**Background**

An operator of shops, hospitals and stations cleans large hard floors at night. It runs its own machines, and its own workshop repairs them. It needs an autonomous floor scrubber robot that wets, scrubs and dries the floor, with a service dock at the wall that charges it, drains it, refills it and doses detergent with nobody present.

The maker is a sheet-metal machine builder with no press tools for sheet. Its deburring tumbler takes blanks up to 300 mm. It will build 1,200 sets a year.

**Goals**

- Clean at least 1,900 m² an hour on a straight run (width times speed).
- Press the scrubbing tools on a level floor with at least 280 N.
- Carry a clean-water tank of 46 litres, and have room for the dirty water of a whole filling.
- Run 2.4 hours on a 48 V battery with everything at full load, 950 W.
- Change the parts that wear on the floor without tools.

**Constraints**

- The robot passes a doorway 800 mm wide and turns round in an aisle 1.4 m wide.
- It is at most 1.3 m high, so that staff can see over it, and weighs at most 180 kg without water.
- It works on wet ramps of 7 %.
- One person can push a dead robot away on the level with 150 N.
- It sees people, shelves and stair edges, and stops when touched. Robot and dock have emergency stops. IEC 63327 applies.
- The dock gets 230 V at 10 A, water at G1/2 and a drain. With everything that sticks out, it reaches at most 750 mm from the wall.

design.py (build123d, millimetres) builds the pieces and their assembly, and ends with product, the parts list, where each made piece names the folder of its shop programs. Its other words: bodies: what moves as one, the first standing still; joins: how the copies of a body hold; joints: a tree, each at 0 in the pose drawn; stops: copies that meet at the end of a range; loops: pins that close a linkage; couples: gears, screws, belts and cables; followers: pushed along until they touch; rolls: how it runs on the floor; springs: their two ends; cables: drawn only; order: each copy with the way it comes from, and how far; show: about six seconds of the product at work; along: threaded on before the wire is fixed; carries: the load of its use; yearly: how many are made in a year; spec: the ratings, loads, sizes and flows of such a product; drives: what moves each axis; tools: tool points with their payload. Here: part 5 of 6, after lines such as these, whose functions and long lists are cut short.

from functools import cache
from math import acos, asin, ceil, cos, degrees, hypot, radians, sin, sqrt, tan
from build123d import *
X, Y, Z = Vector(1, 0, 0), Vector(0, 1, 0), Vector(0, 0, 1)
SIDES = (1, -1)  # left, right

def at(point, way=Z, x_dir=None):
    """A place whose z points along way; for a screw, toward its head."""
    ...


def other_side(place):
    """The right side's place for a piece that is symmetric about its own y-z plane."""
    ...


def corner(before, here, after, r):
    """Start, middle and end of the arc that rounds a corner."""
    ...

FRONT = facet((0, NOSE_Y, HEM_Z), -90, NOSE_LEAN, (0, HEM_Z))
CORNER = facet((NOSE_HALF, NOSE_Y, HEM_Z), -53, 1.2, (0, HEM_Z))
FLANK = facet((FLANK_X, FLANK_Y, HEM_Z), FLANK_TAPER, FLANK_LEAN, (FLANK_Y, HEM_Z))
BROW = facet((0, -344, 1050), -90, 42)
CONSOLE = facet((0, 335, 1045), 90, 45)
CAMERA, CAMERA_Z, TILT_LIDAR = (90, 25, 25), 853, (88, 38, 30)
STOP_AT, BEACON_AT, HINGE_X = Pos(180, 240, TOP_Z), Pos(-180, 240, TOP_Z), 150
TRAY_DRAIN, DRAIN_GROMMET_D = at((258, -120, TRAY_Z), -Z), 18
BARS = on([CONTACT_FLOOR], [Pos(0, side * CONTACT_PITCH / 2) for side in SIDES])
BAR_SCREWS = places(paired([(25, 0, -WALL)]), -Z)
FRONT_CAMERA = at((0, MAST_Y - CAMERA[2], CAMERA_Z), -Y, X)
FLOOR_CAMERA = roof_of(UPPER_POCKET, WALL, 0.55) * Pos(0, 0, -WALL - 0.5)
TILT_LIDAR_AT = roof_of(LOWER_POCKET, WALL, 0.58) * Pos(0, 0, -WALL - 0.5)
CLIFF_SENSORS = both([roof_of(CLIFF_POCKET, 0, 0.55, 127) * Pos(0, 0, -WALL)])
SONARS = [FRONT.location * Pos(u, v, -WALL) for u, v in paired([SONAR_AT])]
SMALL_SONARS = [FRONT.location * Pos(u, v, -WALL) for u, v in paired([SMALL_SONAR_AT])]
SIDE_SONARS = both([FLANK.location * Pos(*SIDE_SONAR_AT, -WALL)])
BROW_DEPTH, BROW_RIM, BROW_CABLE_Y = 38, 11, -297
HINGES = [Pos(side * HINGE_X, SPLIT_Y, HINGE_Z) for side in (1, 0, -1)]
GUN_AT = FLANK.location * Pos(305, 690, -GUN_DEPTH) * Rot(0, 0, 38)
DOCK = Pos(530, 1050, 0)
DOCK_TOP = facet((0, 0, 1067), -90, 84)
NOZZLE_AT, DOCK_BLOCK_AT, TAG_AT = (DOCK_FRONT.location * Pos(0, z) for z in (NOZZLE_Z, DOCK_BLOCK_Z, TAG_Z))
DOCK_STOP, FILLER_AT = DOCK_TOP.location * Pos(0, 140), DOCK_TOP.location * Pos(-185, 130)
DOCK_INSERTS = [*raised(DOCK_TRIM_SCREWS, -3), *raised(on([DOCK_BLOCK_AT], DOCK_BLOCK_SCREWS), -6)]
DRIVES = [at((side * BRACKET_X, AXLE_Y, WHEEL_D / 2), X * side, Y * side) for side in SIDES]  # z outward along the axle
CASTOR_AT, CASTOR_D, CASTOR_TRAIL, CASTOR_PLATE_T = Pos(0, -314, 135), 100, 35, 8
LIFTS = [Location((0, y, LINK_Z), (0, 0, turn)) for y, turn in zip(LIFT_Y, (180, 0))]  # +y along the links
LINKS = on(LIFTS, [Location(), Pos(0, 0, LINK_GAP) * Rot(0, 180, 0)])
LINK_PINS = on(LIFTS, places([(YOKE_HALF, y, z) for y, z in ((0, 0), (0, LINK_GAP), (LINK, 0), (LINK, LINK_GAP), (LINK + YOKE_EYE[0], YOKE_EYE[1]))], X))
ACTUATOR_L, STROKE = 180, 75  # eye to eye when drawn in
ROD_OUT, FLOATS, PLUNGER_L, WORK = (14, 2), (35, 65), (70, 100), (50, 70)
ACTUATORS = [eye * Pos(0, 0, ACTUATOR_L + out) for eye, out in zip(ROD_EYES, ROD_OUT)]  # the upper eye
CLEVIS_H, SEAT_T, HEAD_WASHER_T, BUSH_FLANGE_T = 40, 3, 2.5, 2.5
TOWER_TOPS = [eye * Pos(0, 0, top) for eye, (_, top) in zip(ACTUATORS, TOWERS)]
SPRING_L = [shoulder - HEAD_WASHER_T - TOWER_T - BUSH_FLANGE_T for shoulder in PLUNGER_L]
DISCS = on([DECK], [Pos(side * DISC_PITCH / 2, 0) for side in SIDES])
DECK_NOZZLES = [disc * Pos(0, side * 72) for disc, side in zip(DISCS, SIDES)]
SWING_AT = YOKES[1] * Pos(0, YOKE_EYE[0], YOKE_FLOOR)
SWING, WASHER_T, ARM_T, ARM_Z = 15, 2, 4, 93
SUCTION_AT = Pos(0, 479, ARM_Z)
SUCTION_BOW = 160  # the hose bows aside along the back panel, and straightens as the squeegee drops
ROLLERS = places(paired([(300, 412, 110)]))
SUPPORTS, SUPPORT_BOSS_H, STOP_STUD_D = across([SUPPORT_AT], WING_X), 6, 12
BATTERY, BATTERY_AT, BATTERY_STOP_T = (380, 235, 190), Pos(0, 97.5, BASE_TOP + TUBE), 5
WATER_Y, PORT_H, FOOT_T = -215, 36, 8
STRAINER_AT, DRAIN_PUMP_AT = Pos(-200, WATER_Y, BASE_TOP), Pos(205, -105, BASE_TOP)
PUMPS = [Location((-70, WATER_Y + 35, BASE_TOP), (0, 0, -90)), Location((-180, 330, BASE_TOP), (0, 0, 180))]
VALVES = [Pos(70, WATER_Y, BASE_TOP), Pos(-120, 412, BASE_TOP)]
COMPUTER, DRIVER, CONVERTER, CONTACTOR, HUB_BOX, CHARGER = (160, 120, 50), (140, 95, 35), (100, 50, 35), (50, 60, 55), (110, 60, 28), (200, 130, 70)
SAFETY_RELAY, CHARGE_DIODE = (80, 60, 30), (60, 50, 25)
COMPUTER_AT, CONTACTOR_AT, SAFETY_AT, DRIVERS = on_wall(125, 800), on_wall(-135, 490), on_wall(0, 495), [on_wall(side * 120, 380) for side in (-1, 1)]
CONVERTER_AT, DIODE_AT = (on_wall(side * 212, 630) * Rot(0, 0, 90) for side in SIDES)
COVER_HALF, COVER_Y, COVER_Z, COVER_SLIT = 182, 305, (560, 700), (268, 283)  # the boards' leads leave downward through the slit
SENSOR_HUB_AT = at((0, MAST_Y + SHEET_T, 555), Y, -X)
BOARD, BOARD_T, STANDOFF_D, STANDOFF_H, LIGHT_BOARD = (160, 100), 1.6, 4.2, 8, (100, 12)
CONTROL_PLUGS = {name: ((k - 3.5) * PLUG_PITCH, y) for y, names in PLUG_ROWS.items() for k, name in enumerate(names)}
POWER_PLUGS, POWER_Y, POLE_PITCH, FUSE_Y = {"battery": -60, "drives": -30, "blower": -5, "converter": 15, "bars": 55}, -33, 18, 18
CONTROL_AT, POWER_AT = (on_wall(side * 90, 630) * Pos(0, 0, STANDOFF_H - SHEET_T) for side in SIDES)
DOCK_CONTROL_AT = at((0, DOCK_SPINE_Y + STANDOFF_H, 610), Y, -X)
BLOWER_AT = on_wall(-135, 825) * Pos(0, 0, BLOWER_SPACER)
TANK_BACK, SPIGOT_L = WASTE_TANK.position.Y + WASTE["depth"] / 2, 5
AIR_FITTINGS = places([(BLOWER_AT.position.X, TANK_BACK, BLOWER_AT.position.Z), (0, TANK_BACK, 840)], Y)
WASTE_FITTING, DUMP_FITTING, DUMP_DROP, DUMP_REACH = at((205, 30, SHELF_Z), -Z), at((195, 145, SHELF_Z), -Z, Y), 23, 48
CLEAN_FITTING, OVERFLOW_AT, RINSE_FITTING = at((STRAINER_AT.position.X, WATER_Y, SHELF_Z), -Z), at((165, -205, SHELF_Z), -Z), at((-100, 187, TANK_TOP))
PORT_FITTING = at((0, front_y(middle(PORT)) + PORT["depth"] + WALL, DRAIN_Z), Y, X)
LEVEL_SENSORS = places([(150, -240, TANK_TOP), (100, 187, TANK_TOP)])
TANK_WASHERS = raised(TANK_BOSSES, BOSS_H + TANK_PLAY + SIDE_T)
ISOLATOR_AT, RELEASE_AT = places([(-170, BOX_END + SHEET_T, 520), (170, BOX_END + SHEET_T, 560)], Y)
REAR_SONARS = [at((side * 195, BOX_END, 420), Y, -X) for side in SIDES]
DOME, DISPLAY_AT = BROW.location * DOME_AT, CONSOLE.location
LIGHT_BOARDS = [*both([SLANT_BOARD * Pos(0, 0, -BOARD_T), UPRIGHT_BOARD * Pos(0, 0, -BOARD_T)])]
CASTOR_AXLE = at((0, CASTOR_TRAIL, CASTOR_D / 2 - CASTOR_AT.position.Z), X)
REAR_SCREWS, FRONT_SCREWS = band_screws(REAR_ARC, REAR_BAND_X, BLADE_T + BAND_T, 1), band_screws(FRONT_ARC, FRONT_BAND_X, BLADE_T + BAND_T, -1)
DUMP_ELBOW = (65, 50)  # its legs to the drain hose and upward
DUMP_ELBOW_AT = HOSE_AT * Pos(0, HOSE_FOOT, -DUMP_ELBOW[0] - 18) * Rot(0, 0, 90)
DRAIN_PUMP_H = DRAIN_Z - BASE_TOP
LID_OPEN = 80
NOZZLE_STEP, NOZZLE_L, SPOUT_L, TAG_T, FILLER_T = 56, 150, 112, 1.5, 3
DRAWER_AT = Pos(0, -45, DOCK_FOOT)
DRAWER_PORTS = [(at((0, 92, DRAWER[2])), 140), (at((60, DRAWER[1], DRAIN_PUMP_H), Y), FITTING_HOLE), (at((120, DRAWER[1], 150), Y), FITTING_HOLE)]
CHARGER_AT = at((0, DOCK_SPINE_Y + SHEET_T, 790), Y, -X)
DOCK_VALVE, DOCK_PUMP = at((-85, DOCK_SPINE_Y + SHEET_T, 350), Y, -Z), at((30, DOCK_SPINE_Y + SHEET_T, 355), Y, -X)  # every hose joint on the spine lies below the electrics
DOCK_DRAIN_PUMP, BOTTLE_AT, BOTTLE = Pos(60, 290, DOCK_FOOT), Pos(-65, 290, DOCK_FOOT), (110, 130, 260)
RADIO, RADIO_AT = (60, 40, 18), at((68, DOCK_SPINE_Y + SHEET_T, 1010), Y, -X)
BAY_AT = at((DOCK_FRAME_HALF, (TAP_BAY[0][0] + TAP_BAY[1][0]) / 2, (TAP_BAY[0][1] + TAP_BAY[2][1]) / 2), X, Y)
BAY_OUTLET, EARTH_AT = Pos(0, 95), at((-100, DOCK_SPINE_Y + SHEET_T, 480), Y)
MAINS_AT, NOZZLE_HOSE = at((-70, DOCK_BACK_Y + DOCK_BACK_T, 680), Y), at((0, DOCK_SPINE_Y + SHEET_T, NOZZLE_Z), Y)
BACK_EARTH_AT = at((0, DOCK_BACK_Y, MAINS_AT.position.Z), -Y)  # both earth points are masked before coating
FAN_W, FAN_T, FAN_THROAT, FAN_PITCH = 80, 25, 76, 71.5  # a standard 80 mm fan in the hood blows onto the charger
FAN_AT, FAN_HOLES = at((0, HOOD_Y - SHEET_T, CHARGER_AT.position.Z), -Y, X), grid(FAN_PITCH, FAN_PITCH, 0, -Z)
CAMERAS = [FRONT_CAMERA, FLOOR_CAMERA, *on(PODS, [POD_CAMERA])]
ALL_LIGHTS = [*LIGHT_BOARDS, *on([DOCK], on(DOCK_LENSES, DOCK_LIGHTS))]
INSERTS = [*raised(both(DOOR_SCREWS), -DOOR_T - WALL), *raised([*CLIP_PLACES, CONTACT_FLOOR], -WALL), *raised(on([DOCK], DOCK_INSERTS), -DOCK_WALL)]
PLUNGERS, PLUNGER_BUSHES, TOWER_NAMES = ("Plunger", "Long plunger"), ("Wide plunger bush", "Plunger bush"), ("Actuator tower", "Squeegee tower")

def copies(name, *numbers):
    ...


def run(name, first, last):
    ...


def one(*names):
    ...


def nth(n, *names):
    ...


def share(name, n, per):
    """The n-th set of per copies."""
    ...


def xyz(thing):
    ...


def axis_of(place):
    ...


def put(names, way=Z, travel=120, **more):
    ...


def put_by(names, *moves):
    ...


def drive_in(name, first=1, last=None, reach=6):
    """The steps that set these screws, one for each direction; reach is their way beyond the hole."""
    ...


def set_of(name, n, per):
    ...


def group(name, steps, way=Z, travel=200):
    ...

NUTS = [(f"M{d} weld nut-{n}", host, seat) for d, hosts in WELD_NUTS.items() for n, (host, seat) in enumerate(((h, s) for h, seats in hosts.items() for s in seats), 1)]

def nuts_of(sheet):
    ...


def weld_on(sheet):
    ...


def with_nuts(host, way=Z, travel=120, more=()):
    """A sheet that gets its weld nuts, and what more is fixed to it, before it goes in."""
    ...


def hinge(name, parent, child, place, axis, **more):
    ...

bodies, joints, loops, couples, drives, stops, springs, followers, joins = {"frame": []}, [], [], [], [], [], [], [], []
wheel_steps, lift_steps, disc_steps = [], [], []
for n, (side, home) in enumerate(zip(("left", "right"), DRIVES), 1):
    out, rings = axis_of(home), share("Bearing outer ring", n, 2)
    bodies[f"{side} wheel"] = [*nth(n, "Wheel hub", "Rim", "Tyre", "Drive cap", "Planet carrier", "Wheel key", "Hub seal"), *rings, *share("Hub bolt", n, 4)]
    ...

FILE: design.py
for n, (name, lower, upper) in enumerate((("deck", 1, 2), ("squeegee", 3, 4)), 1):
    pins, clips, eye, along = share("Link pin", n, 5), share("E-clip", n, 5), ACTUATORS[n - 1], Plane(LIFTS[n - 1]).y_dir
    spots, out = LINK_PINS[5 * n - 5:5 * n], Plane(LIFTS[n - 1]).x_dir
    coil, pin, guide, stand, travel = f"{name.capitalize()} spring-1", f"{PLUNGERS[n - 1]}-1", f"{PLUNGER_BUSHES[n - 1]}-1", f"{TOWER_NAMES[n - 1]}-1", FLOATS[n - 1]
    bodies[f"{name} lift arm"] = [f"Link-{lower}", *share("Link bush", lower, 4)]
    bodies[f"{name} angle link"] = [f"Link-{upper}", *share("Link bush", upper, 4)]
    bodies[f"{name} yoke"] = [f"Yoke-{n}", *nuts_of(f"Yoke-{n}"), *pins[2:], *clips[2:], *share("Eye spacer", n, 2)]
    bodies[f"{name} plunger"] = [*nth(n, "Clevis", "Spring seat", "Clevis pin"), pin, f"E-clip-{10 + n}"]
    bodies[f"{name} actuator"], bodies[f"{name} rod"] = nth(n, "Actuator"), nth(n, "Actuator rod")
    middles = [Vector(0, s.position.Y, s.position.Z) for s in spots]
    joints += [hinge(f"{name} lift arm", "frame", f"{name} lift arm", middles[0], X), hinge(f"{name} angle link", "frame", f"{name} angle link", middles[1], X),
               hinge(f"{name} level", f"{name} lift arm", f"{name} yoke", middles[2], X),
               {"name": f"{name} float", "type": "slide", "on": "frame", "moves": f"{name} plunger", "at": xyz(TOWER_TOPS[n - 1] * Pos(0, 0, -15)), "axis": xyz(Z), "range": [0, travel],
                "after": {f"{name} lift": WORK[n - 1]}},
               hinge(f"{name} actuator eye", f"{name} plunger", f"{name} actuator", eye, X),
               {"name": f"{name} lift", "type": "slide", "on": f"{name} actuator", "moves": f"{name} rod", "at": xyz(eye * Pos(0, 0, -120)), "axis": xyz(-Z), "range": [-ROD_OUT[n - 1], STROKE - ROD_OUT[n - 1]]}]
    loops += [{"between": [f"{name} angle link", f"{name} yoke"], "at": xyz(middles[3]), "axis": xyz(X)}, {"between": [f"{name} rod", f"{name} yoke"], "at": xyz(middles[4]), "axis": xyz(X)}]
    drives.append({"joint": f"{name} lift", "by": nth(n, "Actuator", "Actuator rod"), "rated": 750, "peak": 900, "speed": 10})
    stops += [{"joint": f"{name} float", "at": 0, "between": [pin, f"Head washer-{n}"]}, {"joint": f"{name} float", "at": travel, "between": [f"Spring seat-{n}", guide]}]
    followers.append({"joint": f"{name} float", "between": [pin, f"Head washer-{n}"], "toward": -1})
    springs.append({"copy": coil, "from": [f"{name} plunger", xyz(eye * Pos(0, 0, CLEVIS_H + SEAT_T))], "to": ["frame", xyz(eye * Pos(0, 0, CLEVIS_H + SEAT_T + SPRING_L[n - 1]))]})
    joins += [[guide, stand, "press"], [f"E-clip-{10 + n}", f"Clevis pin-{n}", "snap"], *[[c, p, "snap"] for c, p in zip(clips, pins)],
              *[[b, f"Link-{k}", "press"] for k in (lower, upper) for b in share("Link bush", k, 4)]]
    for k, pivot in ((upper, 1), (lower, 0)):
        side = Plane(LINKS[k - 1]).x_dir
        lift_steps += group(f"link {k}", [put(f"Link-{k}"), put(share("Link bush", k, 4)[:2], side, 10), put(share("Link bush", k, 4)[2:], -side, 10)], -Z, 120)
        lift_steps.append(put(pins[pivot], out, 115))
    yoke = with_nuts(f"Yoke-{n}", -Z, more=[put("Stop stud-1", -Z, 15)] if name == "squeegee" else [])
    lift_steps += [put_by(guide, -Z * 8, -along * 50), put_by(coil, -Z * 30, -along * 50), put(nth(n, "Actuator", "Actuator rod"), -Z, 260), *yoke, put(pins[2:4], out, 115),
                   put(share("Eye spacer", n, 2), along, 60), put(pins[4], out, 115), put(clips, Plane(spots[0]).x_dir * -1, 14),
                   put(nth(n, "Clevis"), -along, 50), put(nth(n, "Clevis pin"), out, 50), put(f"E-clip-{10 + n}", Plane(spots[0]).x_dir * -1, 14), put(nth(n, "Spring seat"), -along, 50),
                   put(f"Head washer-{n}", Z, 80), put(pin, Z, 130)]

bodies["deck yoke"] += [*one("Deck plate", "Skirt"), *copies("Deck nozzle", 1, 2), *copies("Brush motor", 1, 2), *run("Brush motor screw", 1, 8), *run("Deck screw", 1, 4)]

for n, (side, home) in enumerate(zip(("left", "right"), DISCS), 1):
    magnets = share("Brush magnet", n, 3)
    bodies[f"{side} disc"] = [*nth(n, "Brush shaft", "Brush hub", "Hub cone", "Brush hub screw", "Brush", "Keeper ring", "Key"), *magnets, *share("Drive stud", n, 3)]
    joints.append(hinge(f"{side} disc", "deck yoke", f"{side} disc", home, Z))
    drives.append({"joint": f"{side} disc", "by": nth(n, "Brush motor", "Brush shaft"), "rated": 7, "peak": 14, "speed": 1200})
    joins += [[*nth(n, "Key", "Brush shaft"), "press"], [f"Deck nozzle-{n}", "Deck plate-1", "snap"], *[j for m in magnets for j in ([m, f"Brush hub-{n}", "glue"], [m, f"Keeper ring-{n}", "magnet"])]]
    disc_steps += [put(nth(n, "Brush motor", "Brush shaft"), Z, 60), *set_of("Brush motor screw", n, 4), put(nth(n, "Key"), Plane(home).x_dir, 15),
                   *group(f"{side} brush hub", [put(nth(n, "Brush hub")), put(magnets, -Z, 10), put(share("Drive stud", n, 3), -Z, 14)], -Z, 60), put(nth(n, "Hub cone"), -Z, 20), *set_of("Brush hub screw", n, 1)]

bodies["squeegee yoke"] += [*one("Swing pin", "Swing screw", "Stop stud"), *copies("Thrust washer", 1, 2)]
bodies["squeegee"] = [*one("Squeegee arm", "Squeegee body", "Support bar", "Rear blade", "Front blade", "Rear band", "Front band"), *run("Band screw", 1, 11), *run("Support screw", 1, 4), *copies("Rail screw", 5, 6),
                      *[c for name in ("Star knob", "Roller axle", "Thumb screw", "Support axle", "Support nut") for c in copies(name, 1, 2)]]
joints.append(hinge("squeegee swing", "squeegee yoke", "squeegee", SWING_AT * Pos(0, 0, -4), Z, range=[-SWING, SWING], holds_by="load"))  # the floor's drag steers it
stops += [{"joint": "squeegee swing", "at": end, "between": one("Squeegee arm", "Stop stud")} for end in (-SWING, SWING)]
for n, side in enumerate(("left", "right"), 1):
    bodies[f"{side} roller"], bodies[f"{side} support wheel"] = nth(n, "End roller"), nth(n, "Support wheel")
    joints += [hinge(f"{side} roller", "squeegee", f"{side} roller", ROLLERS[n - 1] * Pos(0, 0, 15), Z), hinge(f"{side} support wheel", "squeegee", f"{side} support wheel", SUPPORTS[n - 1] * Pos(0, 0, 12), X)]
bodies |= {"castor fork": one("Castor fork"), "castor wheel": one("Castor wheel"), "lid": ["Lid-1", *run("Lid hinge leaf", 1, 3), *run("Hinge screw", 7, 12)]}
joints += [hinge("castor swivel", "frame", "castor fork", CASTOR_AT * Pos(0, 0, -14), Z), hinge("castor wheel", "castor fork", "castor wheel", CASTOR_AT * CASTOR_AXLE, X),
           hinge("lid", "frame", "lid", HINGES[0], -X, range=[0, LID_OPEN], holds_by=one("Lid hinge leaf", "Fixed hinge leaf"))]
stops += [{"joint": "lid", "at": 0, "between": one("Lid", "Belt")}, {"joint": "lid", "at": LID_OPEN, "between": one("Lid hinge leaf", "Fixed hinge leaf")}]

FRAMES = one("Left side frame", "Right side frame")
INSERT_WALLS = one(*["Left side panel"] * 2, *["Right side panel"] * 2, *["Left quarter panel"] * 2, "Right quarter panel", "Sensor column", *["Dock cabinet"] * len(DOCK_INSERTS))
GROMMET_WALLS = dict(zip([*run("Hose grommet", 1, 4), *copies("Floor grommet", 1, 2), *one("Exhaust grommet", "Drain grommet"), *run("Wall grommet", 1, 8)],
                         one(*["Base plate"] * 7, *["Shelf"] * 3, *["Sensor mast"] * 4, "Dock frame", "Dock hood")))
SIDE_PANELS, MAST_POST_COPIES = one("Left side panel", "Right side panel"), copies("Mast post", 1, 2)
joins += [
    *[["Base plate-1", c, "weld"] for c in (*run("Cross tube", 1, 3), *FRAMES, *MAST_POST_COPIES, *one("Rear box", "Link tower", "Castor doubler", *TOWER_NAMES), *run("Ejector pin", 1, 4))],  # MAG, stitched
    *[[f, c, "weld"] for f in FRAMES for c in (*run("Cross tube", 4, 6), "Shelf-1")], *[["Shelf-1", c, "weld"] for c in (*MAST_POST_COPIES, "Rear box-1")],
    *[["Battery stop-1", c, "weld"] for c in copies("Cross tube", 2, 3)], *[["Rear box-1", c, "weld"] for c in copies("Belt bracket", 1, 2)], [*one("Bumper frame", "Bumper apron"), "weld"], ["Yoke-2", "Stop stud-1", "weld"],
    *[[host, copy, "weld"] for copy, host, _ in NUTS],  # projection welds
    *[[f"Insert-{n}", wall, "press"] for n, wall in enumerate(INSERT_WALLS, 1)], *[[c, wall, "snap"] for c, wall in GROMMET_WALLS.items()],
    *[["Castor post-1", c, "weld"] for c in one("Castor plate", "Castor doubler")], *[[*one(*pair), "weld"] for pair in (("Dock base", "Dock frame"), ("Dock base", "Dock side"), ("Dock frame", "Dock side"))],
    *[[c, "Clean tank-1", "weld"] for c in (*one("Small fitting", "Level sensor", "Overflow pipe"), *copies("Tank boss", 1, 2))], *[[c, "Transfer tank-1", "weld"] for c in ("Drain fitting-2", "Level sensor-3")],  # spin welds
    *[[c, "Waste tank-1", "weld"] for c in (*one("Rinse head", "Drain fitting", "Dump fitting", "Air fitting", "Inlet fitting"), "Level sensor-2", *copies("Tank boss", 3, 4))],
    *[[c, "Rear box-1", "press"] for c in run("Standoff", 1, 8)], *[[c, "Dock frame-1", "press"] for c in run("Standoff", 9, 12)],  # clinched into the sheet; drawn without their heads
    [*one("Tank cap", "Clean tank"), "press"], [*one("Waste cap", "Waste tank"), "press"], [*one("Float valve", "Air fitting"), "snap"], [*one("Fill elbow", "Dock nozzle"), "glue"],
    [*one("Fill grommet", "Clean tank"), "snap"], [*one("Debris basket", "Waste tank"), "rests"], [*one("Tray fitting", "Belt"), "glue"], [*one("Dump elbow", "Drain hose"), "press"],
    [*one("Cable seal", "Rear box"), "glue"], [*one("Edge strip", "Board cover"), "glue"],  # self-adhesive
    *[["Blower cuff-1", c, "press"] for c in one("Air fitting", "Blower")],
    *[[c, "Fascia-1", "glue"] for c in (*copies("Cliff sensor", 1, 2), *copies("Sonar", 1, 2), *copies("Small sonar", 1, 2), "Drain outlet-1",
                                        *one("Left slant lens", "Right slant lens", "Left upright lens", "Right upright lens"))],
    *[[c, "Back panel-1", "glue"] for c in copies("Small sonar", 3, 4)], *[[f"Side sonar-{n}", panel, "glue"] for n, panel in enumerate(SIDE_PANELS, 1)],
    *[[f"Door magnet-{n}", panel, "glue"] for n, panel in enumerate(one("Left side panel", "Left quarter panel", "Right side panel", "Right quarter panel"), 1)],
    [*one("Flap", "Belt"), "glue"], [*one("Display", "Belt"), "glue"], [*one("Skirt", "Deck plate"), "glue"], [*one("Nose strip", "Bumper nose"), "glue"],
    *[[*nth(n, "Rail strip", "Bumper rail"), "glue"] for n in (1, 2)], *[[f"Hose clip-{n}", held, "clamp"] for n, held in enumerate(one("Drain hose", "Drain hose", "Spray gun"), 1)],
    *[[c, "Dock cabinet-1", "glue"] for c in (*copies("Dock lens", 1, 2), "Tag plate-1")], [*one("Transfer tank", "Dock base"), "rests"],
]


def with_inserts(wall):
    return [put(wall), *[put(f"Insert-{n}", -axis_of(INSERTS[n - 1]), 12) for n, name in enumerate(INSERT_WALLS, 1) if name == wall]]


def light(name, lens, boards, way, travel=30):
    steps = [put(lens), put(copies("Light board", *boards), -axis_of(ALL_LIGHTS[boards[0] - 1]), 20), *[s for b in boards for s in set_of("Light screw", b, 2)]]
    return group(name, steps, way, travel)


LEFT_FACET, RIGHT_FACET, LEFT_FLANK, RIGHT_FLANK = CORNER.z_dir, axis_of(other_side(CORNER)), FLANK.z_dir, axis_of(other_side(FLANK))
ORDER = [
    put("Base plate-1"), *weld_on("Base plate-1"), put(run("Cross tube", 1, 3)), put("Battery stop-1"), put(one(*TOWER_NAMES)), put(["Link tower-1", *run("Ejector pin", 1, 4)], -Z),
    put("Castor doubler-1", -Z), put("Castor post-1", -Z), put("Castor plate-1", -Z),
    *with_nuts(FRAMES[0], X), put(run("Cross tube", 4, 6), -X), *with_nuts(FRAMES[1], -X), *with_nuts("Rear box-1", Z, 700), *with_nuts("Belt bracket-1"), *with_nuts("Belt bracket-2"),
    put("Shelf-1", -Y, 620), *[s for post in MAST_POST_COPIES for s in with_nuts(post, -Y)],
    put(run("Standoff", 1, 8), -Y, 15), put(list(GROMMET_WALLS)[:10], Z, 10), *lift_steps,
    put_by("Pump-1", Z * 45, -X * 70, Y * 80, -X * 250), put_by("Valve-1", Z * 45, X * 90, Y * 100, X * 250), put_by("Strainer-1", Z * 45, Y * 85, -X * 150),
    put_by("Drain pump-1", Z * 35, Y * 10, X * 150),
    put(["Pump-2", "Diverter-1"], Z, 60), *drive_in("Floor screw"), *wheel_steps,
    put(one("Castor top", "Castor fork", "Castor wheel"), -Z), *drive_in("Castor bolt"),
    *group("deck", [put("Deck plate-1"), put("Skirt-1"), put(copies("Deck nozzle", 1, 2), Z, 20), *disc_steps], -Z, 260), *drive_in("Deck screw"),
    *[put(nth(n, "Brush", "Keeper ring"), -Z, 60) for n in (1, 2)],
    put("Battery-1", X, 480), *drive_in("Battery bolt", reach=90),
    put("Thrust washer-1", -Z, 20), put("Squeegee arm-1", -Z, 30), put("Thrust washer-2", -Z, 20), put("Swing pin-1", -Z, 20), *drive_in("Swing screw"),
    *group("squeegee", [put("Squeegee body-1"), put("Rear blade-1", Y, 30), put("Rear band-1", Y, 30), put("Front blade-1", -Z, 60), put("Front band-1", -Z, 60), *[put(f"Band screw-{n}", axis_of(spot), 18) for n, spot in enumerate([*REAR_SCREWS, *FRONT_SCREWS], 1)],
                        put(copies("End roller", 1, 2), Z, 20), put(copies("Roller axle", 1, 2), Z, 40), put(copies("Thumb screw", 1, 2), Z, 80), put("Support bar-1", Z, 70), *drive_in("Support screw"), put(copies("Star knob", 1, 2), Z, 20),
                        *[s for n, way in enumerate((X, -X), 1) for s in (put(nth(n, "Support axle", "Support wheel"), way, 20), put(nth(n, "Support nut"), -way, 15), put(f"Rail screw-{n + 4}", way, 20))]], Y, 150),
    put(run("Bumper post", 1, 4), -Z, 30), *drive_in("Post screw"),
    *with_nuts("Bumper frame-1", -Y, 720, [put("Bumper apron-1", -Z, 30), put("Bumper nose-1", Z, 100), put("Nose strip-1", -Z, 30), put(copies("Large washer", 1, 2), Z, 10), *drive_in("Nose screw")]),
    *drive_in("Bumper screw"), put_by("Nose hinge-1", Z * 20, -Y * 80), put(run("Hinge nut", 1, 4), -Z, 130),
    *[s for n, way in enumerate((X, -X), 1) for s in (*group(f"rail {n}", [put(f"Bumper rail-{n}"), put(f"Rail strip-{n}", -Z, 30)], way, 70), put_by(copies("Rail screw", n, n + 2), Z * 15, way * 70))],
    *with_nuts("Sensor mast-1", -Y, 200, [
        put(run("Wall grommet", 3, 6), -Y, 10), put("Depth camera-1", -Y, 30), *set_of("Sensor screw", 1, 2),
        *group("tilted sensors", [put("Sensor bracket-1"), put("Depth camera-2", axis_of(FLOOR_CAMERA), 20), put("Tilted lidar-1", axis_of(TILT_LIDAR_AT), 20), *drive_in("Sensor screw", 3, 6)], Y, 70),
        put("Sensor hub-1", Y, 40), *drive_in("Mast screw"),
        *group("fascia", [put("Fascia-1"), put(copies("Sonar", 1, 2), -FRONT.z_dir, 20), put(copies("Small sonar", 1, 2), -FRONT.z_dir, 20), put(copies("Cliff sensor", 1, 2), Y, 30), put("Drain outlet-1", Y, 60),
                          *light("left slant light", "Left slant lens-1", [1], -LEFT_FACET), *light("left upright light", "Left upright lens-1", [2], Y, 60),
                          *light("right slant light", "Right slant lens-1", [3], -RIGHT_FACET), *light("right upright light", "Right upright lens-1", [4], Y, 60)], -Y, 200),
        *group("column", [*with_inserts("Sensor column-1"), put("Contact plate-1", -Y, 20), put(copies("Charging bar", 1, 2), -Y, 20), put(run("Contact sleeve", 1, 4), Y, 10), *drive_in("Bar screw"),
                          *drive_in("Contact plate screw")], -Y, 100), *drive_in("Fascia screw", reach=60)]), *drive_in("Front screw"),
    {"group": "waste tank", "steps": [put("Waste tank-1"), put(one("Drain fitting", "Dump fitting"), -Z, 20), put("Air fitting-1", Y, 20), put_by("Float valve-1", -Y * 113, X * 135, Z * 200), put("Inlet fitting-1", Y, 110),
                                      put(["Rinse head-1", "Level sensor-2"], Z, 45), put("Tank boss-3", X, 20), put("Tank boss-4", -X, 20)]},
    put_by("@waste tank", -Y * 38, Z * 500),
    *group("clean tank", [put("Clean tank-1"), put(one("Small fitting", "Overflow pipe"), -Z, 420), put(one("Level sensor", "Fill grommet"), Z, 45), put("Tank boss-1", -X, 20), put("Tank boss-2", X, 20)], Z, 500),
    put(run("Tank pad", 1, 4), Z, 200), put(one("Clean neck seal", "Waste neck seal"), Z, 45),
    *[put(f"Large washer-{n}", axis_of(spot), 10) for n, spot in enumerate(TANK_WASHERS, 3)], *drive_in("Tank screw"), put("Fill trough-1", Z, 40), *drive_in("Trough screw"),
    *[put_by(unit, Y * 70, way * 60, Y * 170) for unit, way in (("Converter-1", -X), ("Charge diode-1", X))],
    put(one("Computer", "Contactor", "Safety relay", "Traction driver", "Brush driver", "Control board", "Power board", "Cable seal"), Y, 70), *drive_in("Wall screw", reach=60), *drive_in("Board screw", 1, 8, 230),
    *group("board cover", [put("Board cover-1"), put("Edge strip-1", -Y, 12)], Y, 230), *drive_in("Cover screw"),
    put(run("Blower spacer", 1, 3), Y, 20), put(run("Blower mount", 1, 3), Y, 20), put("Blower cuff-1", Y, 50), put("Blower-1", Y, 170), *drive_in("Blower screw"),
    *[s for n, (panel, way, flank) in enumerate(zip(one("Left side panel", "Left quarter panel", "Right side panel", "Right quarter panel"), (X, X, -X, -X), (LEFT_FLANK, LEFT_FLANK, RIGHT_FLANK, RIGHT_FLANK)), 1)
      for s in group(f"panel {n}", [*with_inserts(panel), put(f"Door magnet-{n}", flank, 15), *([put(f"Side sonar-{SIDE_PANELS.index(panel) + 1}", -flank, 15)] if panel in SIDE_PANELS else [])], way, 200)],
    *drive_in("Panel screw"),
    put(copies("Hose clip", 1, 2), LEFT_FLANK, 50), put("Hose clip-3", RIGHT_FLANK, 50), *drive_in("Clip screw"), put("Drain hose-1", LEFT_FLANK, 80), put_by("Dump elbow-1", -LEFT_FLANK * 75, Y * 220), put("Spray gun-1", RIGHT_FLANK, 60),
    put("Left door-1", LEFT_FLANK, 30), put("Right door-1", RIGHT_FLANK, 30), *drive_in("Door screw"),
    *group("back", [put("Back panel-1"), put(one("Isolator", "Brake release"), Y, 50), put([*copies("Panel nut", 3, 7), *copies("Small sonar", 3, 4)], -Y, 50)], Y, 60), *drive_in("Back screw"),
    *group("belt", [put("Belt-1"), put(one("Flap", "Tray fitting"), -Z, 90),
                    *[s for n, flank in enumerate((LEFT_FLANK, RIGHT_FLANK), 1) for s in group(f"side camera {n}", [
                        put(f"Camera bracket-{n}"), *weld_on(f"Camera bracket-{n}"), put(f"Depth camera-{n + 2}", axis_of(CAMERAS[n + 1]), 20), *set_of("Pod sensor screw", n, 2)], flank, 20)], *drive_in("Pod bracket screw"),
                    put("Pod-1", LEFT_FLANK, 40), put("Pod-2", RIGHT_FLANK, 40), *drive_in("Pod screw"), put(one("Stop switch", "Stop button", "Stop collar", "Stop guard"), Z, 50), put("Beacon-1", Z, 50),
                    put(copies("Panel nut", 1, 2), -Z, 50), put("Display-1", CONSOLE.z_dir, 40),
                    *group("brow", [put("Lidar bracket-1"), *weld_on("Lidar bracket-1"), put("Dome lidar-1", BROW.z_dir, 20), *drive_in("Sensor screw", 7, 10), put("Brow-1", BROW.z_dir, 90), *drive_in("Brow screw")], Z, 100),
                    *drive_in("Lidar bracket screw")], Z, 260), *drive_in("Belt screw"), put(copies("Large washer", 7, 8), Z, 10), *drive_in("Ledge screw"),
    put("Debris basket-1", Z, 170), put(one("Tank cap", "Waste cap"), Z, 60),
    put("Lid-1", Z, 140), *[put(nth(n, "Fixed hinge leaf", "Lid hinge leaf"), Z, 20) for n in (1, 2, 3)], *drive_in("Hinge screw"),
]
DOCK_STEPS = [
    *with_nuts("Dock base-1"), *with_nuts("Dock frame-1"), *with_nuts("Dock side-1", -X), put(run("Standoff", 9, 12), -Y, 15),
    *[s for n in range(1, 5) for s in group(f"foot {n}", [put(f"Dock foot-{n}"), put(f"Foot nut-{2 * n - 1}", Z, 45)], -Z, 50)], put(copies("Foot nut", 2, 4, 6, 8), Z, 35),
    put(["Charger-1", "Dock radio-1", "Valve-2", "Pump-3", "Control board-2"], Y, 30), put(["Drain pump-2", "Detergent bottle-1"], Y, 180), *drive_in("Dock unit screw"), *drive_in("Board screw", 9, 12),
    put("Wall grommet-7", Y, 10), *drive_in("Earth screw", 1, 1), put("Earth lug-1", Y, 380), put("Earth nut-1", Y, 380), put("Bay liner-1", X, 30), put("Inlet set-1", X, 100), *drive_in("Bay screw"),
    {"group": "dock hood", "steps": [put("Dock hood-1"), put("Wall grommet-8", Y, 10), put("Dock fan-1", -Y, 20), *drive_in("Fan screw"), put(run("Fan nut", 1, 4), -Y, 15)]},
    put_by("@dock hood", Y * 100, Z * 560), *drive_in("Dock hood screw"),
    *group("cabinet", [*with_inserts("Dock cabinet-1"), *group("nozzle", [put("Dock nozzle-1"), put_by("Fill elbow-1", Z * 4, Y * 170)], -Y, 20), put(one("Dock spout", "Tag plate"), -Y, 90),
                       put("Filler plate-1", DOCK_TOP.z_dir, 20), put("Detergent filler-1", DOCK_TOP.z_dir, 50), put("Panel nut-6", -DOCK_TOP.z_dir, 50), put("Hose hook-1", X, 20), *drive_in("Dock trim screw"),
                       put([*one("Collector", "Collector bezel"), *copies("Collector bar", 1, 2)], -Y, 50), *drive_in("Collector screw"),
                       *light("left dock light", "Dock lens-1", [5, 6], -Y), *light("right dock light", "Dock lens-2", [7, 8], -Y)], -Y, 460),
    *[put_by(copies("Cabinet screw", n, n + 2, n + 4), Y * 330, inward * 20, Y * 80) for n, inward in enumerate((-X, X), 1)], *drive_in("Plinth screw"),
    put("Stop plate-1", DOCK_TOP.z_dir, 10), put(nth(2, "Stop switch", "Stop button"), DOCK_TOP.z_dir, 50), put("Panel nut-4", -DOCK_TOP.z_dir, 50),
    *group("transfer tank", [put("Transfer tank-1"), put(["Drain fitting-2", "Level sensor-3"], Y, 20)], -Y, 300),
    *group("dock back", [put("Dock back-1"), put("Mains inlet-1", Y, 50), put("Panel nut-5", -Y, 50), *drive_in("Earth screw", 2), put("Earth lug-2", -Y, 15), put("Earth nut-2", -Y, 15)], Y, 60), *drive_in("Dock back screw"),
    put(copies("Wall bracket", 1, 2), Y, 20), *drive_in("Wall bracket screw"),
]


def named_in(steps):
    return [c for step in steps for c in (named_in(step["steps"]) if "group" in step else step["put"]) if not c.startswith("@")]


RUN = 600
bodies["dock"] = named_in(DOCK_STEPS)
joints.append({"name": "distance to dock", "type": "slide", "on": "frame", "moves": "dock", "at": xyz(DOCK), "axis": xyz(Y), "range": [0, RUN], "loose": True})


# ---------------------------------------------------------------- cables and hoses
RED, DARK, SIGNAL, EARTH, HOSE, TUBING = "red rubber", "black rubber", "#77787b rubber", "#9ab82a rubber", "#3b3c3f rubber", "#dfe6ea rubber"


def lead(d, finish, *way, body="frame", home=Location()):
    """A cable from one terminal (a place) to another, round corners (x, y, z) at three diameters or more where there is room; a body's name moves what follows with it."""
    points, carriers = [], []
    for item in way:
        if isinstance(item, str):
            body = item
        else:
            points.append((home * (item if isinstance(item, Location) else Pos(item))).position)
            carriers.append(body)
    through = [[carriers[0], xyz(points[0]), xyz((points[1] - points[0]).normalized())]]
    for n, (before, here, after) in enumerate(zip(points, points[1:], points[2:]), 1):
        a, b = (here - before).normalized(), (after - here).normalized()
        lean = tan(radians(a.get_angle(b)) / 2)
        room = min((here - before).length / (1 if n == 1 else 2), (after - here).length / (1 if n == len(points) - 2 else 2)) - 0.5
        arc = corner(before, here, after, min(5 * ceil(0.6 * d), room / lean)) if lean > 0.1 else [here]
        through += [[carriers[n], xyz(p), xyz(heading.normalized())] for p, heading in zip(arc, (a, a + b, b) if lean > 0.1 else [a + b])]
    return {"d": d, "finish": finish, "through": [*through, [carriers[-1], xyz(points[-1]), xyz((points[-1] - points[-2]).normalized())]]}


def dock_lead(d, finish, *way):
    return lead(d, finish, *way, body="dock", home=DOCK)


def port(home, point, way=Z):
    return home * at(point, way)


def below(home, size, u):
    return port(home, (u, -size[1] / 2, size[2] / 2), -Y)


def above(home, size, u):
    return port(home, (u, size[1] / 2, size[2] / 2), Y)


def behind(home, depth, u=0):
    return port(home, (u, 0, -depth), -Z)


def control(name, board=CONTROL_AT):
    return port(board, (*CONTROL_PLUGS[name], BOARD_T))


def power(name, pole=0):
    return port(POWER_AT, (POWER_PLUGS[name], POWER_Y + pole * POLE_PITCH / 2, BOARD_T))


def facing_out(home, size, u, v):
    return port(home, (u, v, size[2]))


def safety(u, v):
    return facing_out(SAFETY_AT, SAFETY_RELAY, u, v)


def converter(u, v):
    return facing_out(CONVERTER_AT, CONVERTER, u, v)


def diode(u, v):
    return facing_out(DIODE_AT, CHARGE_DIODE, u, v)


def hanging(plug, z=538):
    """From a plug down through the slit of the board cover; the leads of the upper plugs hang behind the others."""
    x, _, high = plug.position
    y = COVER_SLIT[1] - 3.5 if high > 600 else COVER_SLIT[0] + 3.7
    return [plug, (x, y, high), (x, y, z)]


def over_battery(plug):
    """On from the slit through the rear box's wall, and between the battery and the shelf."""
    x = plug.position.X
    return [*hanging(plug, 458), (x, 130, 458), (x, 95, 441)]


def dock_hanging(plug, z=500):
    """From a plug of the dock's board down through the slot in the hood's floor."""
    x, _, high = plug.position
    return [plug, (x, 49, high), (x, 49, z)]


def sensor_hub(u, v):
    return port(SENSOR_HUB_AT, (u, v * HUB_BOX[1] / 2, 12), Y * v)


# Supply. Battery 48 V 60 Ah, 50 A at most -> isolator -> screw terminals (85 A) of the power board, with one fuse for each rail:
#   48 V 30 A -> contactor -> traction driver (2 x 20 A peak: wheel motors, encoders) and brush driver (2 x 12 A peak: brush motors); 6 mm2 leads
#   48 V 10 A -> vacuum blower with its own driver; its speed comes from the control board
#   48 V 10 A -> converter -> 24 V 12 A: control board, safety relay, computer, display and sensor hub
#   charging bars 58 V 25 A -> charge diode with 40 A fuse -> power board. The diode keeps the bars dead, and needs no supply: a flat battery charges too
# Safety relay, 24 V: reads both contacts of the stop button, the bumper's three safety edges in one 8k2 loop, and the contactor's mirror contact. It opens the contactor,
#   takes the torque off both drivers, cuts the brakes' supply and the blower's enable, and opens the control board's stop loop (solution valve, both lifts; the controller stops the pumps).
#   The handle on the back panel pulls both brakes open.
# Control board, 24 V: two H-bridges for the lift actuators; switched outputs for the drain, dosing and spray pumps, valve, diverter, the safety relay's start and the beacon;
#   CAN to the computer, both drivers and the battery.
# Sensor hub, 24 V 60 W, loaded with 28 W: feeds and reads both lidars, four depth cameras, sonars, cliff sensors and the clean tank's level, and drives the four light boards.
#   The computer reads the waste tank's level and the two rear sonars.
# Dock: mains 230 V 10 A -> 30 mA residual-current breaker, earthed at the frame and the back panel -> charger -> 58 V 25 A to the collector, and 24 V to the radio and to a second
#   control board for the valve, pumps, level sensor, lights and the charger's fan. Its stop button cuts the valve and the charger's enable line.
# Water. Clean tank -> strainer -> dosing pump -> valve -> discs; strainer -> spray pump -> diverter -> spray gun, or rinse head in the waste tank. Overflow and tray drain to the floor.
# Air. Squeegee -> debris basket -> waste tank -> float valve -> blower -> exhaust hose. Waste tank -> drain pump -> outlet in the nose -> dock spout -> transfer tank -> pump -> drain;
#   or, by hand, from its floor through the drain hose, 25 mm clear throughout.
# A black or grey lead of 6 mm or less that stands alone is a sheathed cable with both poles and its signals, in a keyed plug at each end.
# Plugs, hose clamps and the ties that hold cables to the frame are not drawn
CABLES = [
    lead(44, HOSE, "squeegee", port(SUCTION_AT, (0, 0, 32)), (0, 479, 190), "frame", (-SUCTION_BOW, 479, 395), (0, 479, 600), (0, 479, 840), port(AIR_FITTINGS[1], (0, 0, 40))),  # suction hose
    lead(48, HOSE, port(BLOWER_AT, (-48, -90, 48), -Y), (-87, 341, 640), (115, 405, 470), (115, 405, 200)),  # blower exhaust, down through the floor
    lead(12, TUBING, port(CLEAN_FITTING, (0, 0, 22)), port(STRAINER_AT, (0, 0, 104))),  # clean tank to strainer
    lead(12, TUBING, port(STRAINER_AT, (39, 0, PORT_H), X), port(PUMPS[0], (35, -42, PORT_H), -Y)),  # strainer to dosing pump
    lead(12, TUBING, port(PUMPS[0], (35, 42, PORT_H), Y), port(VALVES[0], (-51, 0, PORT_H), -X)),  # dosing pump to valve
    lead(12, TUBING, port(VALVES[0], (27, 0, 64)), (97, -215, 350), (85, -110, 350), (140, -52, 350), "deck yoke", port(DECK_NOZZLES[0], (0, 0, 22))),  # valve to left disc
    lead(12, TUBING, port(VALVES[0], (9, 0, 64)), (79, -215, 335), (-140, -140, 335), "deck yoke", port(DECK_NOZZLES[1], (0, 0, 22))),  # valve to right disc
    lead(21, HOSE, port(OVERFLOW_AT, (0, 0, 22)), (165, -205, 195)),  # overflow
    lead(12, TUBING, port(TRAY_DRAIN, (0, 0, 22)), (258, -120, 195)),  # drain of the belt's tray
    lead(12, TUBING, port(STRAINER_AT, (0, 42, 74), Y), (-200, -130, 288), (-215, -30, 256), (-215, 200, 256), (-215, 245, 250), port(PUMPS[1], (35, 42, PORT_H), Y)),  # strainer to spray pump
    lead(12, TUBING, port(PUMPS[1], (35, -42, PORT_H), -Y), (-215, 412, 250), port(VALVES[1], (-51, 0, PORT_H), -X)),  # spray pump to diverter
    lead(12, DARK, port(VALVES[1], (9, 0, 64)), (-111, 412, 328), (-335, 412, 328), (-338, 392, 470), (-319, 378, 594), port(other_side(GUN_AT), (0, -95, 23), -Y)),  # diverter to gun
    lead(21, HOSE, port(WASTE_FITTING, (0, 0, 22)), (205, 30, 305), port(DRAIN_PUMP_AT, (0, 62, DRAIN_PUMP_H), Y)),  # waste tank to drain pump
    lead(21, HOSE, port(DRAIN_PUMP_AT, (0, -62, DRAIN_PUMP_H), -Y), (205, -245, 305), (0, -240, 305), port(PORT_FITTING, (0, 0, 20))),  # drain pump to the port in the nose
    lead(35, HOSE, port(DUMP_FITTING, (DUMP_REACH, 0, DUMP_DROP), X), (214, 302, 457), port(DUMP_ELBOW_AT, (DUMP_ELBOW[1], 0, 0), X)),  # waste tank to the manual drain hose
    lead(12, TUBING, port(VALVES[1], (27, 0, 64)), (-93, 412, 345), (-230, 398, 345), (-230, 392, 970), (-230, 187, 970), (-100, 187, 970), port(RINSE_FITTING, (0, 0, 22))),  # diverter to the rinse head
    lead(7, DARK, port(BATTERY_AT, (-BATTERY[0] / 2 - 14, 82, 62), -X), (-250, 180, 306), (-250, 325, 306), (-190, 325, 306), (-190, 325, 538), (-30, 325, 538), *hanging(power("battery", -1))[::-1]),  # battery minus
    lead(4, SIGNAL, port(BATTERY_AT, (-BATTERY[0] / 2 - 14, 82, 78), -X), (-220, 180, 322), (-220, 215, 300), (-220, 300, 300), (-169, 300, 350), facing_out(DRIVERS[0], DRIVER, 49, -30)),  # the battery's CAN
    lead(7, RED, port(BATTERY_AT, (-BATTERY[0] / 2 - 14, 58, 76), -X), (-260, 156, 320), (-260, 385, 320), (-170, 385, 320), (-170, 385, 520), behind(ISOLATOR_AT, 34)),  # battery plus
    lead(7, RED, port(ISOLATOR_AT, (0, 9.5, -25), Y), (-30, 425, 520), *hanging(power("battery", 1), 530)[::-1]),  # isolator to power board
    lead(6, RED, *hanging(power("drives", 1), 542), (-125, 266, 542), above(CONTACTOR_AT, CONTACTOR, -10)),  # fuse to contactor
    lead(6, DARK, *hanging(power("drives", -1), 530), (-80, 256, 480), above(DRIVERS[0], DRIVER, -40)),  # minus to traction driver
    lead(6, RED, below(CONTACTOR_AT, CONTACTOR, 10), (-145, 266, 430), (-145, 305, 430), (-145, 305, 500), (-90, 305, 500), (-90, 255, 500), (-90, 255, 455), (-130, 256, 455), above(DRIVERS[0], DRIVER, 10)),  # contactor to traction driver
    lead(6, RED, above(DRIVERS[0], DRIVER, -55), (-65, 256, 455), (65, 256, 455), above(DRIVERS[1], DRIVER, 55)),  # plus to brush driver
    lead(6, DARK, above(DRIVERS[0], DRIVER, -25), (-95, 256, 455), (-95, 295, 455), (80, 295, 455), (80, 256, 455), above(DRIVERS[1], DRIVER, 40)),  # minus to brush driver
    lead(6, DARK, *hanging(power("blower")), (-150, 318, 538), (-150, 318, 700), (-135, 398, 720), port(BLOWER_AT, (0, -52, 105), -Y)),  # 48 V to blower
    lead(6, DARK, *hanging(power("converter"), 545), (-105, 315, 545), (224, 315, 545), (224, 315, 595), converter(-35, 12)),  # 48 V to converter
    lead(6, RED, *hanging(power("bars", 1), 540), (-198, 305, 540), (-198, 305, 650), diode(20, 14)),  # charge diode to power board
    lead(6, DARK, *hanging(power("bars", -1), 530), (-198, 295, 530), (-198, 295, 625), diode(-5, 14)),  # its minus
    lead(6, RED, diode(-8, -10), (-222, 290, 622), (-260, 290, 622), (-252, -290, 622), (25, -290, 622), (25, -290, 497), port(BARS[0] * BAR_SCREWS[0], (0, 0, 6.5))),  # upper charging bar
    lead(6, DARK, diode(-22, -10), (-222, 290, 608), (-260, 290, 608), (-252, -290, 608), (-100, -290, 608), (-100, -322, 520), (-100, -322, 443), (25, -322, 443), port(BARS[1] * BAR_SCREWS[0], (0, 0, 6.5))),  # lower charging bar
    lead(8, DARK, below(DRIVERS[0], DRIVER, -25), (-95, 256, 180), (-155, 255, 180), (-155, 170, 180), (-106, 170, 180), port(DRIVES[1], (0, 47, -94), Y)),  # right wheel: phases and Hall sensors
    lead(4, SIGNAL, below(DRIVERS[0], DRIVER, 5), (-125, 256, 220), (-125, 295, 220), (-95, 295, 220), (-95, 265, 220), (-95, 265, 190), (-125, 265, 190), (-125, 170, 190), (-76, 170, 190), port(DRIVES[1], (0, 35, -124), Y)),  # right brake
    lead(4, SIGNAL, below(DRIVERS[0], DRIVER, 20), (-140, 256, 225), (-140, 295, 225), (-90, 295, 225), (-90, 265, 225), (-90, 265, 100), (-60, 265, 100), port(DRIVES[1], (-22, 0, -140), -X)),  # right encoder
    lead(8, DARK, above(DRIVERS[1], DRIVER, 29), (91, 256, 458), (91, 185, 458), (-125, 185, 458), (-125, 130, 458), (-125, 95, 441), (-185, -15, 441), (-185, -70, 441), (-125, -70, 441), "deck yoke",
         port(DISCS[1], (0, 0, 165))),  # right brush motor, with a bow for the deck's drop
    lead(8, DARK, below(DRIVERS[0], DRIVER, -55), (-65, 256, 240), (95, 255, 240), (95, 255, 180), (155, 255, 180), (155, 170, 180), (106, 170, 180), port(DRIVES[0], (0, 47, -94), Y)),  # left wheel: phases and Hall sensors
    lead(4, SIGNAL, below(DRIVERS[0], DRIVER, -40), (-80, 256, 220), (-80, 290, 220), (100, 290, 220), (100, 260, 220), (100, 260, 190), (145, 260, 190), (145, 170, 190), (76, 170, 190), port(DRIVES[0], (0, 35, -124), Y)),  # left brake
    lead(4, SIGNAL, below(DRIVERS[0], DRIVER, -10), (-110, 256, 230), (-110, 290, 230), (90, 290, 230), (90, 260, 230), (90, 260, 100), (60, 260, 100), port(DRIVES[0], (22, 0, -140), X)),  # left encoder
    lead(8, DARK, above(DRIVERS[1], DRIVER, -42), (162, 256, 458), (162, 130, 458), (162, 95, 441), (162, -60, 441), (125, -122, 441), "deck yoke", port(DISCS[0], (0, 0, 165))),  # left brush motor
    lead(5, DARK, behind(RELEASE_AT, 34, 4), (170, 385, 564), (170, 385, 300), (65, 262, 290), (65, 262, 168), port(DRIVES[0], (4, 68, -130), X)),  # Bowden cable of the left brake
    lead(5, DARK, behind(RELEASE_AT, 34, -4), (170, 395, 556), (180, 375, 310), (60, 298, 310), (-65, 298, 300), (-65, 262, 260), (-65, 262, 168), port(DRIVES[1], (-4, 68, -130), -X)),  # and of the right one
    lead(6, DARK, converter(-18, -12), (200, 318, 612), (200, 318, 535), *hanging(control("supply"), 535)[::-1]),  # 24 V to control board
    lead(4, DARK, converter(-38, -12), (200, 298, 592), (200, 298, 505), (10, 298, 505), safety(-10, 10)),  # 24 V to safety relay
    lead(5, DARK, converter(35, -12), (200, 297, 665), (200, 297, 718), (185, 263, 718), below(COMPUTER_AT, COMPUTER, -60)),  # 24 V to computer
    lead(5, DARK, converter(35, 0), (212, 312, 665), (212, 312, 900), (30, 315, 900), (30, 315, 1025), behind(DISPLAY_AT, 18, -30)),  # 24 V to display
    lead(5, DARK, converter(10, 0), (212, 292, 640), (249, 292, 640), (249, -290, 640), (45, -290, 640), (45, -290, 505), (45, -338, 505), sensor_hub(-45, -1)),  # 24 V to sensor hub
    lead(6, SIGNAL, below(COMPUTER_AT, COMPUTER, -45), (170, 263, 720), (170, 325, 720), (170, 325, 660), (249, 325, 660), (249, -290, 660), (140, -290, 660), (140, -290, 500), (140, -338, 500), (30, -338, 500),
         sensor_hub(-30, -1)),  # Ethernet and USB trunk
    lead(6, SIGNAL, above(COMPUTER_AT, COMPUTER, 40), (85, 263, 1025), (-30, 265, 1025), (-30, 315, 1025), behind(DISPLAY_AT, 18, 30)),  # video and touch
    lead(4, SIGNAL, *hanging(control("computer")), (132, 312, 538), (132, 312, 722), (125, 263, 722), below(COMPUTER_AT, COMPUTER, 0)),  # CAN
    lead(4, SIGNAL, *hanging(control("drivers"), 520), (107, 256, 490), above(DRIVERS[1], DRIVER, 13)),  # CAN
    lead(4, SIGNAL, below(DRIVERS[1], DRIVER, 50), (70, 256, 310), (70, 285, 310), (-170, 285, 310), (-170, 256, 310), below(DRIVERS[0], DRIVER, 50)),  # CAN
    lead(5, SIGNAL, safety(-20, 22), (20, 310, 517), (20, 310, 730), (180, 310, 730), (180, 310, 1040), (180, 240, 1040), behind(STOP_AT, 34)),  # stop button, two channels
    lead(4, SIGNAL, *hanging(control("stop"), 530), (60, 292, 510), (32, 292, 510), safety(-32, 15)),  # stop loop of the control board
    lead(4, DARK, *hanging(control("relay"), 545), (47, 288, 520), (32, 288, 492), safety(-32, -3)),  # start
    lead(5, SIGNAL, safety(30, 15), (-30, 315, 510), (-135, 315, 490), facing_out(CONTACTOR_AT, CONTACTOR, 0, 0)),  # contactor: coil and mirror contact
    lead(5, SIGNAL, safety(30, -15), (-30, 295, 480), (-99, 295, 400), facing_out(DRIVERS[0], DRIVER, -21, 20)),  # traction driver: torque off, and the brakes' supply
    lead(4, SIGNAL, safety(-30, -20), (30, 295, 475), (99, 295, 400), facing_out(DRIVERS[1], DRIVER, 21, 20)),  # brush driver: torque off
    lead(4, SIGNAL, safety(10, 22), (-10, 310, 517), (-10, 310, 725), (-45, 385, 780), (-45, 385, 825), port(BLOWER_AT, (-52, 0, 92), -X)),  # blower enable
    *[lead(4, SIGNAL, safety(-side * 10, -20), (side * 10, 302, 475), (side * 56, 302, 440), (side * 56, 302, 265), (side * 58, 262, 245), (side * 58, 262, 195), (side * 290, 262, 195), (side * 290, 262, 41), (side * 342, 262, 41))
      for side in SIDES],  # safety edges of the rails
    *[lead(4, SIGNAL, (side * 342, -185, 41), (side * 322, -185, 41), (side * 322, -225, 41), (side * 342, -225, 41)) for side in SIDES],  # and on to that of the nose
    lead(3, SIGNAL, facing_out(COMPUTER_AT, COMPUTER, -73, -45), (198, 410, 755), (195, 410, 420), behind(REAR_SONARS[0], 12)),  # left rear sonar
    lead(3, SIGNAL, facing_out(COMPUTER_AT, COMPUTER, 73, -45), (52, 436, 755), (-195, 415, 700), (-195, 415, 420), behind(REAR_SONARS[1], 12)),  # right rear sonar
    lead(4, DARK, *hanging(control("beacon")), (82, 312, 538), (82, 312, 910), (70, 240, 910), (-180, 240, 910), behind(BEACON_AT, 34)),  # beacon
    lead(4, SIGNAL, *hanging(control("blower")), (30, 318, 538), (30, 318, 720), (-40, 410, 780), (-40, 410, 825), port(BLOWER_AT, (-52, 0, 117), -X)),  # blower speed
    lead(5, DARK, *over_battery(control("deck actuator")), (150, -40, 441), (60, -145, 420), "deck actuator", (0, -145, 385), port(ACTUATORS[0], (0, 38, -22))),  # deck actuator
    lead(5, DARK, *hanging(control("squeegee actuator"), 540), (46, 308, 480), (46, 371, 420), "squeegee actuator", (0, 371, 385), port(ACTUATORS[1], (0, 38, -22))),  # squeegee actuator
    lead(5, DARK, *over_battery(control("drain pump")), (132, -40, 441), (205, -105, 430), port(DRAIN_PUMP_AT, (0, 0, DRAIN_PUMP_H + 28))),  # drain pump
    lead(4, DARK, *over_battery(control("pump")), (115, -60, 441), (-70, -60, 441), (-70, -135, 420), port(PUMPS[0], (-45, 0, PORT_H + 23))),  # dosing pump
    lead(4, DARK, *over_battery(control("valve")), (98, -180, 441), (54, -215, 430), port(VALVES[0], (-16, 0, 82))),  # valve
    lead(4, DARK, *hanging(control("spray pump"), 532), (-72, 304, 532), (-72, 304, 440), (-135, 330, 420), port(PUMPS[1], (-45, 0, PORT_H + 23))),  # spray pump
    lead(4, DARK, *hanging(control("spray valve"), 535), (-64, 308, 535), (-64, 308, 430), (-136, 376, 400), (-136, 376, 280), port(VALVES[1], (-16, -15, 66), -Y)),  # diverter
    lead(5, SIGNAL, sensor_hub(0, 1), (0, -338, 645), (0, -305, 645), (0, -305, 675), (0, -330, 675), behind(TILT_LIDAR_AT, TILT_LIDAR[2])),  # tilted lidar
    lead(5, SIGNAL, sensor_hub(45, 1), (-45, -338, 655), (-45, -290, 655), (-45, -290, 805), (0, -290, 805), (0, -345, 805), behind(FLOOR_CAMERA, CAMERA[2])),  # floor camera
    lead(5, SIGNAL, sensor_hub(35, 1), (-35, -338, 650), (-35, -290, 650), (0, -290, 650), (0, -290, 853), behind(FRONT_CAMERA, CAMERA[2])),  # front camera

    lead(5, SIGNAL, sensor_hub(-45, 1), (45, -338, 615), (80, -340, 615), (80, -340, 980), (0, -340, 980), (0, -290, 980), (0, -290, 1010), (0, -315, 1010), behind(DOME, BROW_DEPTH)),  # dome lidar
    lead(5, SIGNAL, sensor_hub(-25, 1), (25, -338, 645), (25, -290, 645), (25, -290, 860), (250, -290, 860), (250, 225, 860), (250, 225, 960), (280, 225, 960), behind(CAMERAS[2], CAMERA[2])),  # left camera
    lead(3, SIGNAL, sensor_hub(-15, 1), (15, -338, 640), (50, -340, 640), (50, -340, 815), (50, -360, 815), (125, -360, 815), (125, -360, 795), behind(CLIFF_SENSORS[0], 8)),  # left cliff sensor
    lead(3, SIGNAL, port(SENSOR_HUB_AT, (-55, 20, 12), -X), (85, -338, 575), (85, -340, 895), (85, -375, 895), (85, -375, 835), (126, -374, 835), port(SMALL_SONARS[0], (0, -19.5, -6), -Y)),  # left small sonar
    lead(3, SIGNAL, sensor_hub(-15, -1), (15, -338, 490), (15, -360, 490), (95, -360, 490), (95, -360, 270), (125, -360, 273), behind(SONARS[0], 12)),  # left sonar
    lead(3, DARK, port(SENSOR_HUB_AT, (-55, 10, 18), -X), (155, -332, 565), (155, -330, 855), (155, -290, 855), (220, -290, 855), (220, -310, 855), behind(LIGHT_BOARDS[0], 0)),  # left slant light
    lead(3, DARK, port(SENSOR_HUB_AT, (-55, -20, 12), -X), (155, -338, 535), (155, -290, 535), (275, -290, 535), (275, -250, 535), (275, -250, 330), (315, -250, 330), behind(LIGHT_BOARDS[1], 0)),  # left upright light
    lead(5, SIGNAL, sensor_hub(25, 1), (-25, -338, 640), (-25, -290, 640), (-250, -290, 640), (-250, 225, 640), (-250, 225, 960), (-280, 225, 960), behind(CAMERAS[3], CAMERA[2])),  # right camera
    lead(3, SIGNAL, sensor_hub(15, 1), (-15, -338, 645), (-15, -320, 645), (-15, -320, 815), (-15, -360, 815), (-125, -360, 815), (-125, -360, 795), behind(CLIFF_SENSORS[1], 8)),  # right cliff sensor
    lead(3, SIGNAL, port(SENSOR_HUB_AT, (55, 20, 12), X), (-105, -338, 575), (-105, -340, 705), (-105, -375, 705), (-85, -375, 705), (-85, -375, 835), (-126, -374, 835), port(SMALL_SONARS[1], (0, -19.5, -6), -Y)),  # right small sonar
    lead(3, SIGNAL, sensor_hub(15, -1), (-15, -338, 490), (-15, -360, 490), (-95, -360, 490), (-95, -360, 270), (-125, -360, 273), behind(SONARS[1], 12)),  # right sonar
    lead(3, DARK, port(SENSOR_HUB_AT, (55, 10, 18), X), (-155, -332, 565), (-155, -330, 855), (-155, -290, 855), (-220, -290, 855), (-220, -310, 855), behind(LIGHT_BOARDS[2], 0)),  # right slant light
    lead(3, DARK, port(SENSOR_HUB_AT, (55, -20, 12), X), (-155, -338, 535), (-155, -290, 535), (-275, -290, 535), (-275, -250, 535), (-275, -250, 330), (-315, -250, 330), behind(LIGHT_BOARDS[3], 0)),  # right upright light
    *[lead(3, SIGNAL, sensor_hub(-side * 5, -1), (side * 5, -332, 510), (side * 93, -322, 510), (side * 93, -322, 340), (side * 110, -288, 260), (side * 282, -288, 260), (side * 290, -245, 233), behind(sonar, 12))
      for side, sonar in zip(SIDES, SIDE_SONARS)],  # side sonars
    lead(3, SIGNAL, port(SENSOR_HUB_AT, (-55, 0, 12), -X), (150, -338, 555), (150, -340, 935), (150, -240, 935), port(LEVEL_SENSORS[0], (0, 0, 18))),  # level of the clean tank
    lead(3, SIGNAL, above(COMPUTER_AT, COMPUTER, -20), (145, 263, 935), (100, 265, 935), (100, 187, 935), port(LEVEL_SENSORS[1], (0, 0, 18))),  # level of the waste tank
    dock_lead(12, TUBING, port(BAY_AT * BAY_OUTLET, (0, 0, 14), -Z), (120, 310, 835), (120, 310, 460), (120, 150, 460), (-85, 150, 442), (-85, 50, 442), port(DOCK_VALVE, (-51, 0, PORT_H), -X)),  # water inlet to valve
    dock_lead(12, TUBING, port(DOCK_VALVE, (27, 0, 64)), (-85, 180, 323), (90, 180, 323), (90, 180, 955), (0, 180, 955), (0, -20, 955), port(NOZZLE_AT, (0, 0, 108), -Z)),  # valve to nozzle
    dock_lead(23, TUBING, behind(FILLER_AT * Pos(0, 0, FILLER_T), 34), (-185, 135, 510), (-65, 290, 420), port(BOTTLE_AT, (0, 0, BOTTLE[2] + 40))),  # filler to detergent reservoir
    dock_lead(12, TUBING, port(BOTTLE_AT, (0, -42, BOTTLE[2] + 16)), (-65, 248, 355), (-150, 250, 355), (-150, 250, 260), (-150, 50, 260), (-5, 50, 260), port(DOCK_PUMP, (35, -42, PORT_H), -Y)),  # detergent to dosing pump
    dock_lead(12, TUBING, port(DOCK_PUMP, (35, 42, PORT_H), Y), (-5, 50, 438), (-5, 131, 438), (-5, 131, 341), (-86, 131, 341), port(DOCK_VALVE, (9, 0, 64))),  # dosing pump to valve
    dock_lead(21, HOSE, (60, 60, 48), (60, 120, 121), behind(DRAWER_AT * DRAWER_PORTS[1][0], SPIGOT_L)),  # dip hose in the transfer tank
    dock_lead(21, HOSE, port(DRAWER_AT * DRAWER_PORTS[1][0], (0, 0, 22)), port(DOCK_DRAIN_PUMP, (0, -62, DRAIN_PUMP_H), -Y)),  # transfer tank to drain pump
    dock_lead(21, HOSE, port(DOCK_DRAIN_PUMP, (0, 62, DRAIN_PUMP_H), Y), (60, 400, 121)),  # to the building's drain
    dock_lead(8, DARK, behind(MAINS_AT, 34), (-70, 49, 680), below(CHARGER_AT, CHARGER, 70)),  # mains
    dock_lead(3, EARTH, port(MAINS_AT, (-9.5, 0, -25), -X), (-70, 352, 500), (-100, 350, 480), port(EARTH_AT, (0, 0, 6))),  # earth
    dock_lead(3, EARTH, port(MAINS_AT, (0, 9.5, -25), Y), (0, 352, 680), port(BACK_EARTH_AT, (0, 0, 6.5))),  # earth of the back panel
    dock_lead(6, RED, below(CHARGER_AT, CHARGER, -60), (60, 49, 460), (15, 50, 460), behind(DOCK_BLOCK_AT, 30, 15)),  # charger to collector
    dock_lead(6, DARK, below(CHARGER_AT, CHARGER, -80), (80, 49, 460), (80, 90, 460), (-15, 90, 460), behind(DOCK_BLOCK_AT, 30, -15)),  # charger to collector
    dock_lead(5, DARK, below(CHARGER_AT, CHARGER, -35), (35, 49, 650), (35, 80, 650), (90, 80, 650), (90, 40, 650), (60, 40, 651), control("supply", DOCK_CONTROL_AT)),  # 24 V to control board
    dock_lead(3, DARK, below(CHARGER_AT, CHARGER, -70), (70, 49, 510), (70, 145, 510), (53, 145, 940), (53, 23, 940), below(RADIO_AT, RADIO, 15)),  # 24 V to radio
    dock_lead(4, SIGNAL, *dock_hanging(control("computer", DOCK_CONTROL_AT), 510), (42, 150, 510), (83, 150, 935), (83, 23, 935), below(RADIO_AT, RADIO, -15)),  # CAN
    dock_lead(3, SIGNAL, *dock_hanging(control("squeegee actuator", DOCK_CONTROL_AT)), (-45, 110, 470), (-45, 110, 230), (120, 110, 230), (120, 230, 230), (120, 230, 180), port(DRAWER_AT * DRAWER_PORTS[2][0], (0, 0, 18))),  # level of the transfer tank
    dock_lead(4, SIGNAL, control("contactor", DOCK_CONTROL_AT), (-42, 50, 569), (-10, 50, 570), (-10, 50, 705), (-40, 49, 705), below(CHARGER_AT, CHARGER, 40)),  # charger enable
    dock_lead(3, DARK, control("relay", DOCK_CONTROL_AT), (-42, 115, 651), (-25, 115, 720), port(FAN_AT, (-25, -FAN_W / 2, FAN_T / 2), -Y)),  # fan
    dock_lead(5, SIGNAL, *dock_hanging(control("stop", DOCK_CONTROL_AT), 510), (8, 145, 510), (20, 145, 980), (0, 145, 1010), behind(DOCK_STOP, 34 - TAG_T)),  # stop button
    dock_lead(4, DARK, *dock_hanging(control("valve", DOCK_CONTROL_AT)), (-60, 120, 480), (-60, 120, 366), (-85, 120, 366), port(DOCK_VALVE, (-16, 0, 82))),  # valve
    dock_lead(4, DARK, *dock_hanging(control("pump", DOCK_CONTROL_AT)), (40, 105, 490), (75, 105, 355), port(DOCK_PUMP, (-45, 0, PORT_H + 23))),  # dosing pump
    dock_lead(5, DARK, *dock_hanging(control("drain pump", DOCK_CONTROL_AT), 495), (40, 215, 495), (30, 215, 75), (105, 215, 75), (105, 290, 76), port(DOCK_DRAIN_PUMP, (26, 0, 46), X)),  # drain pump
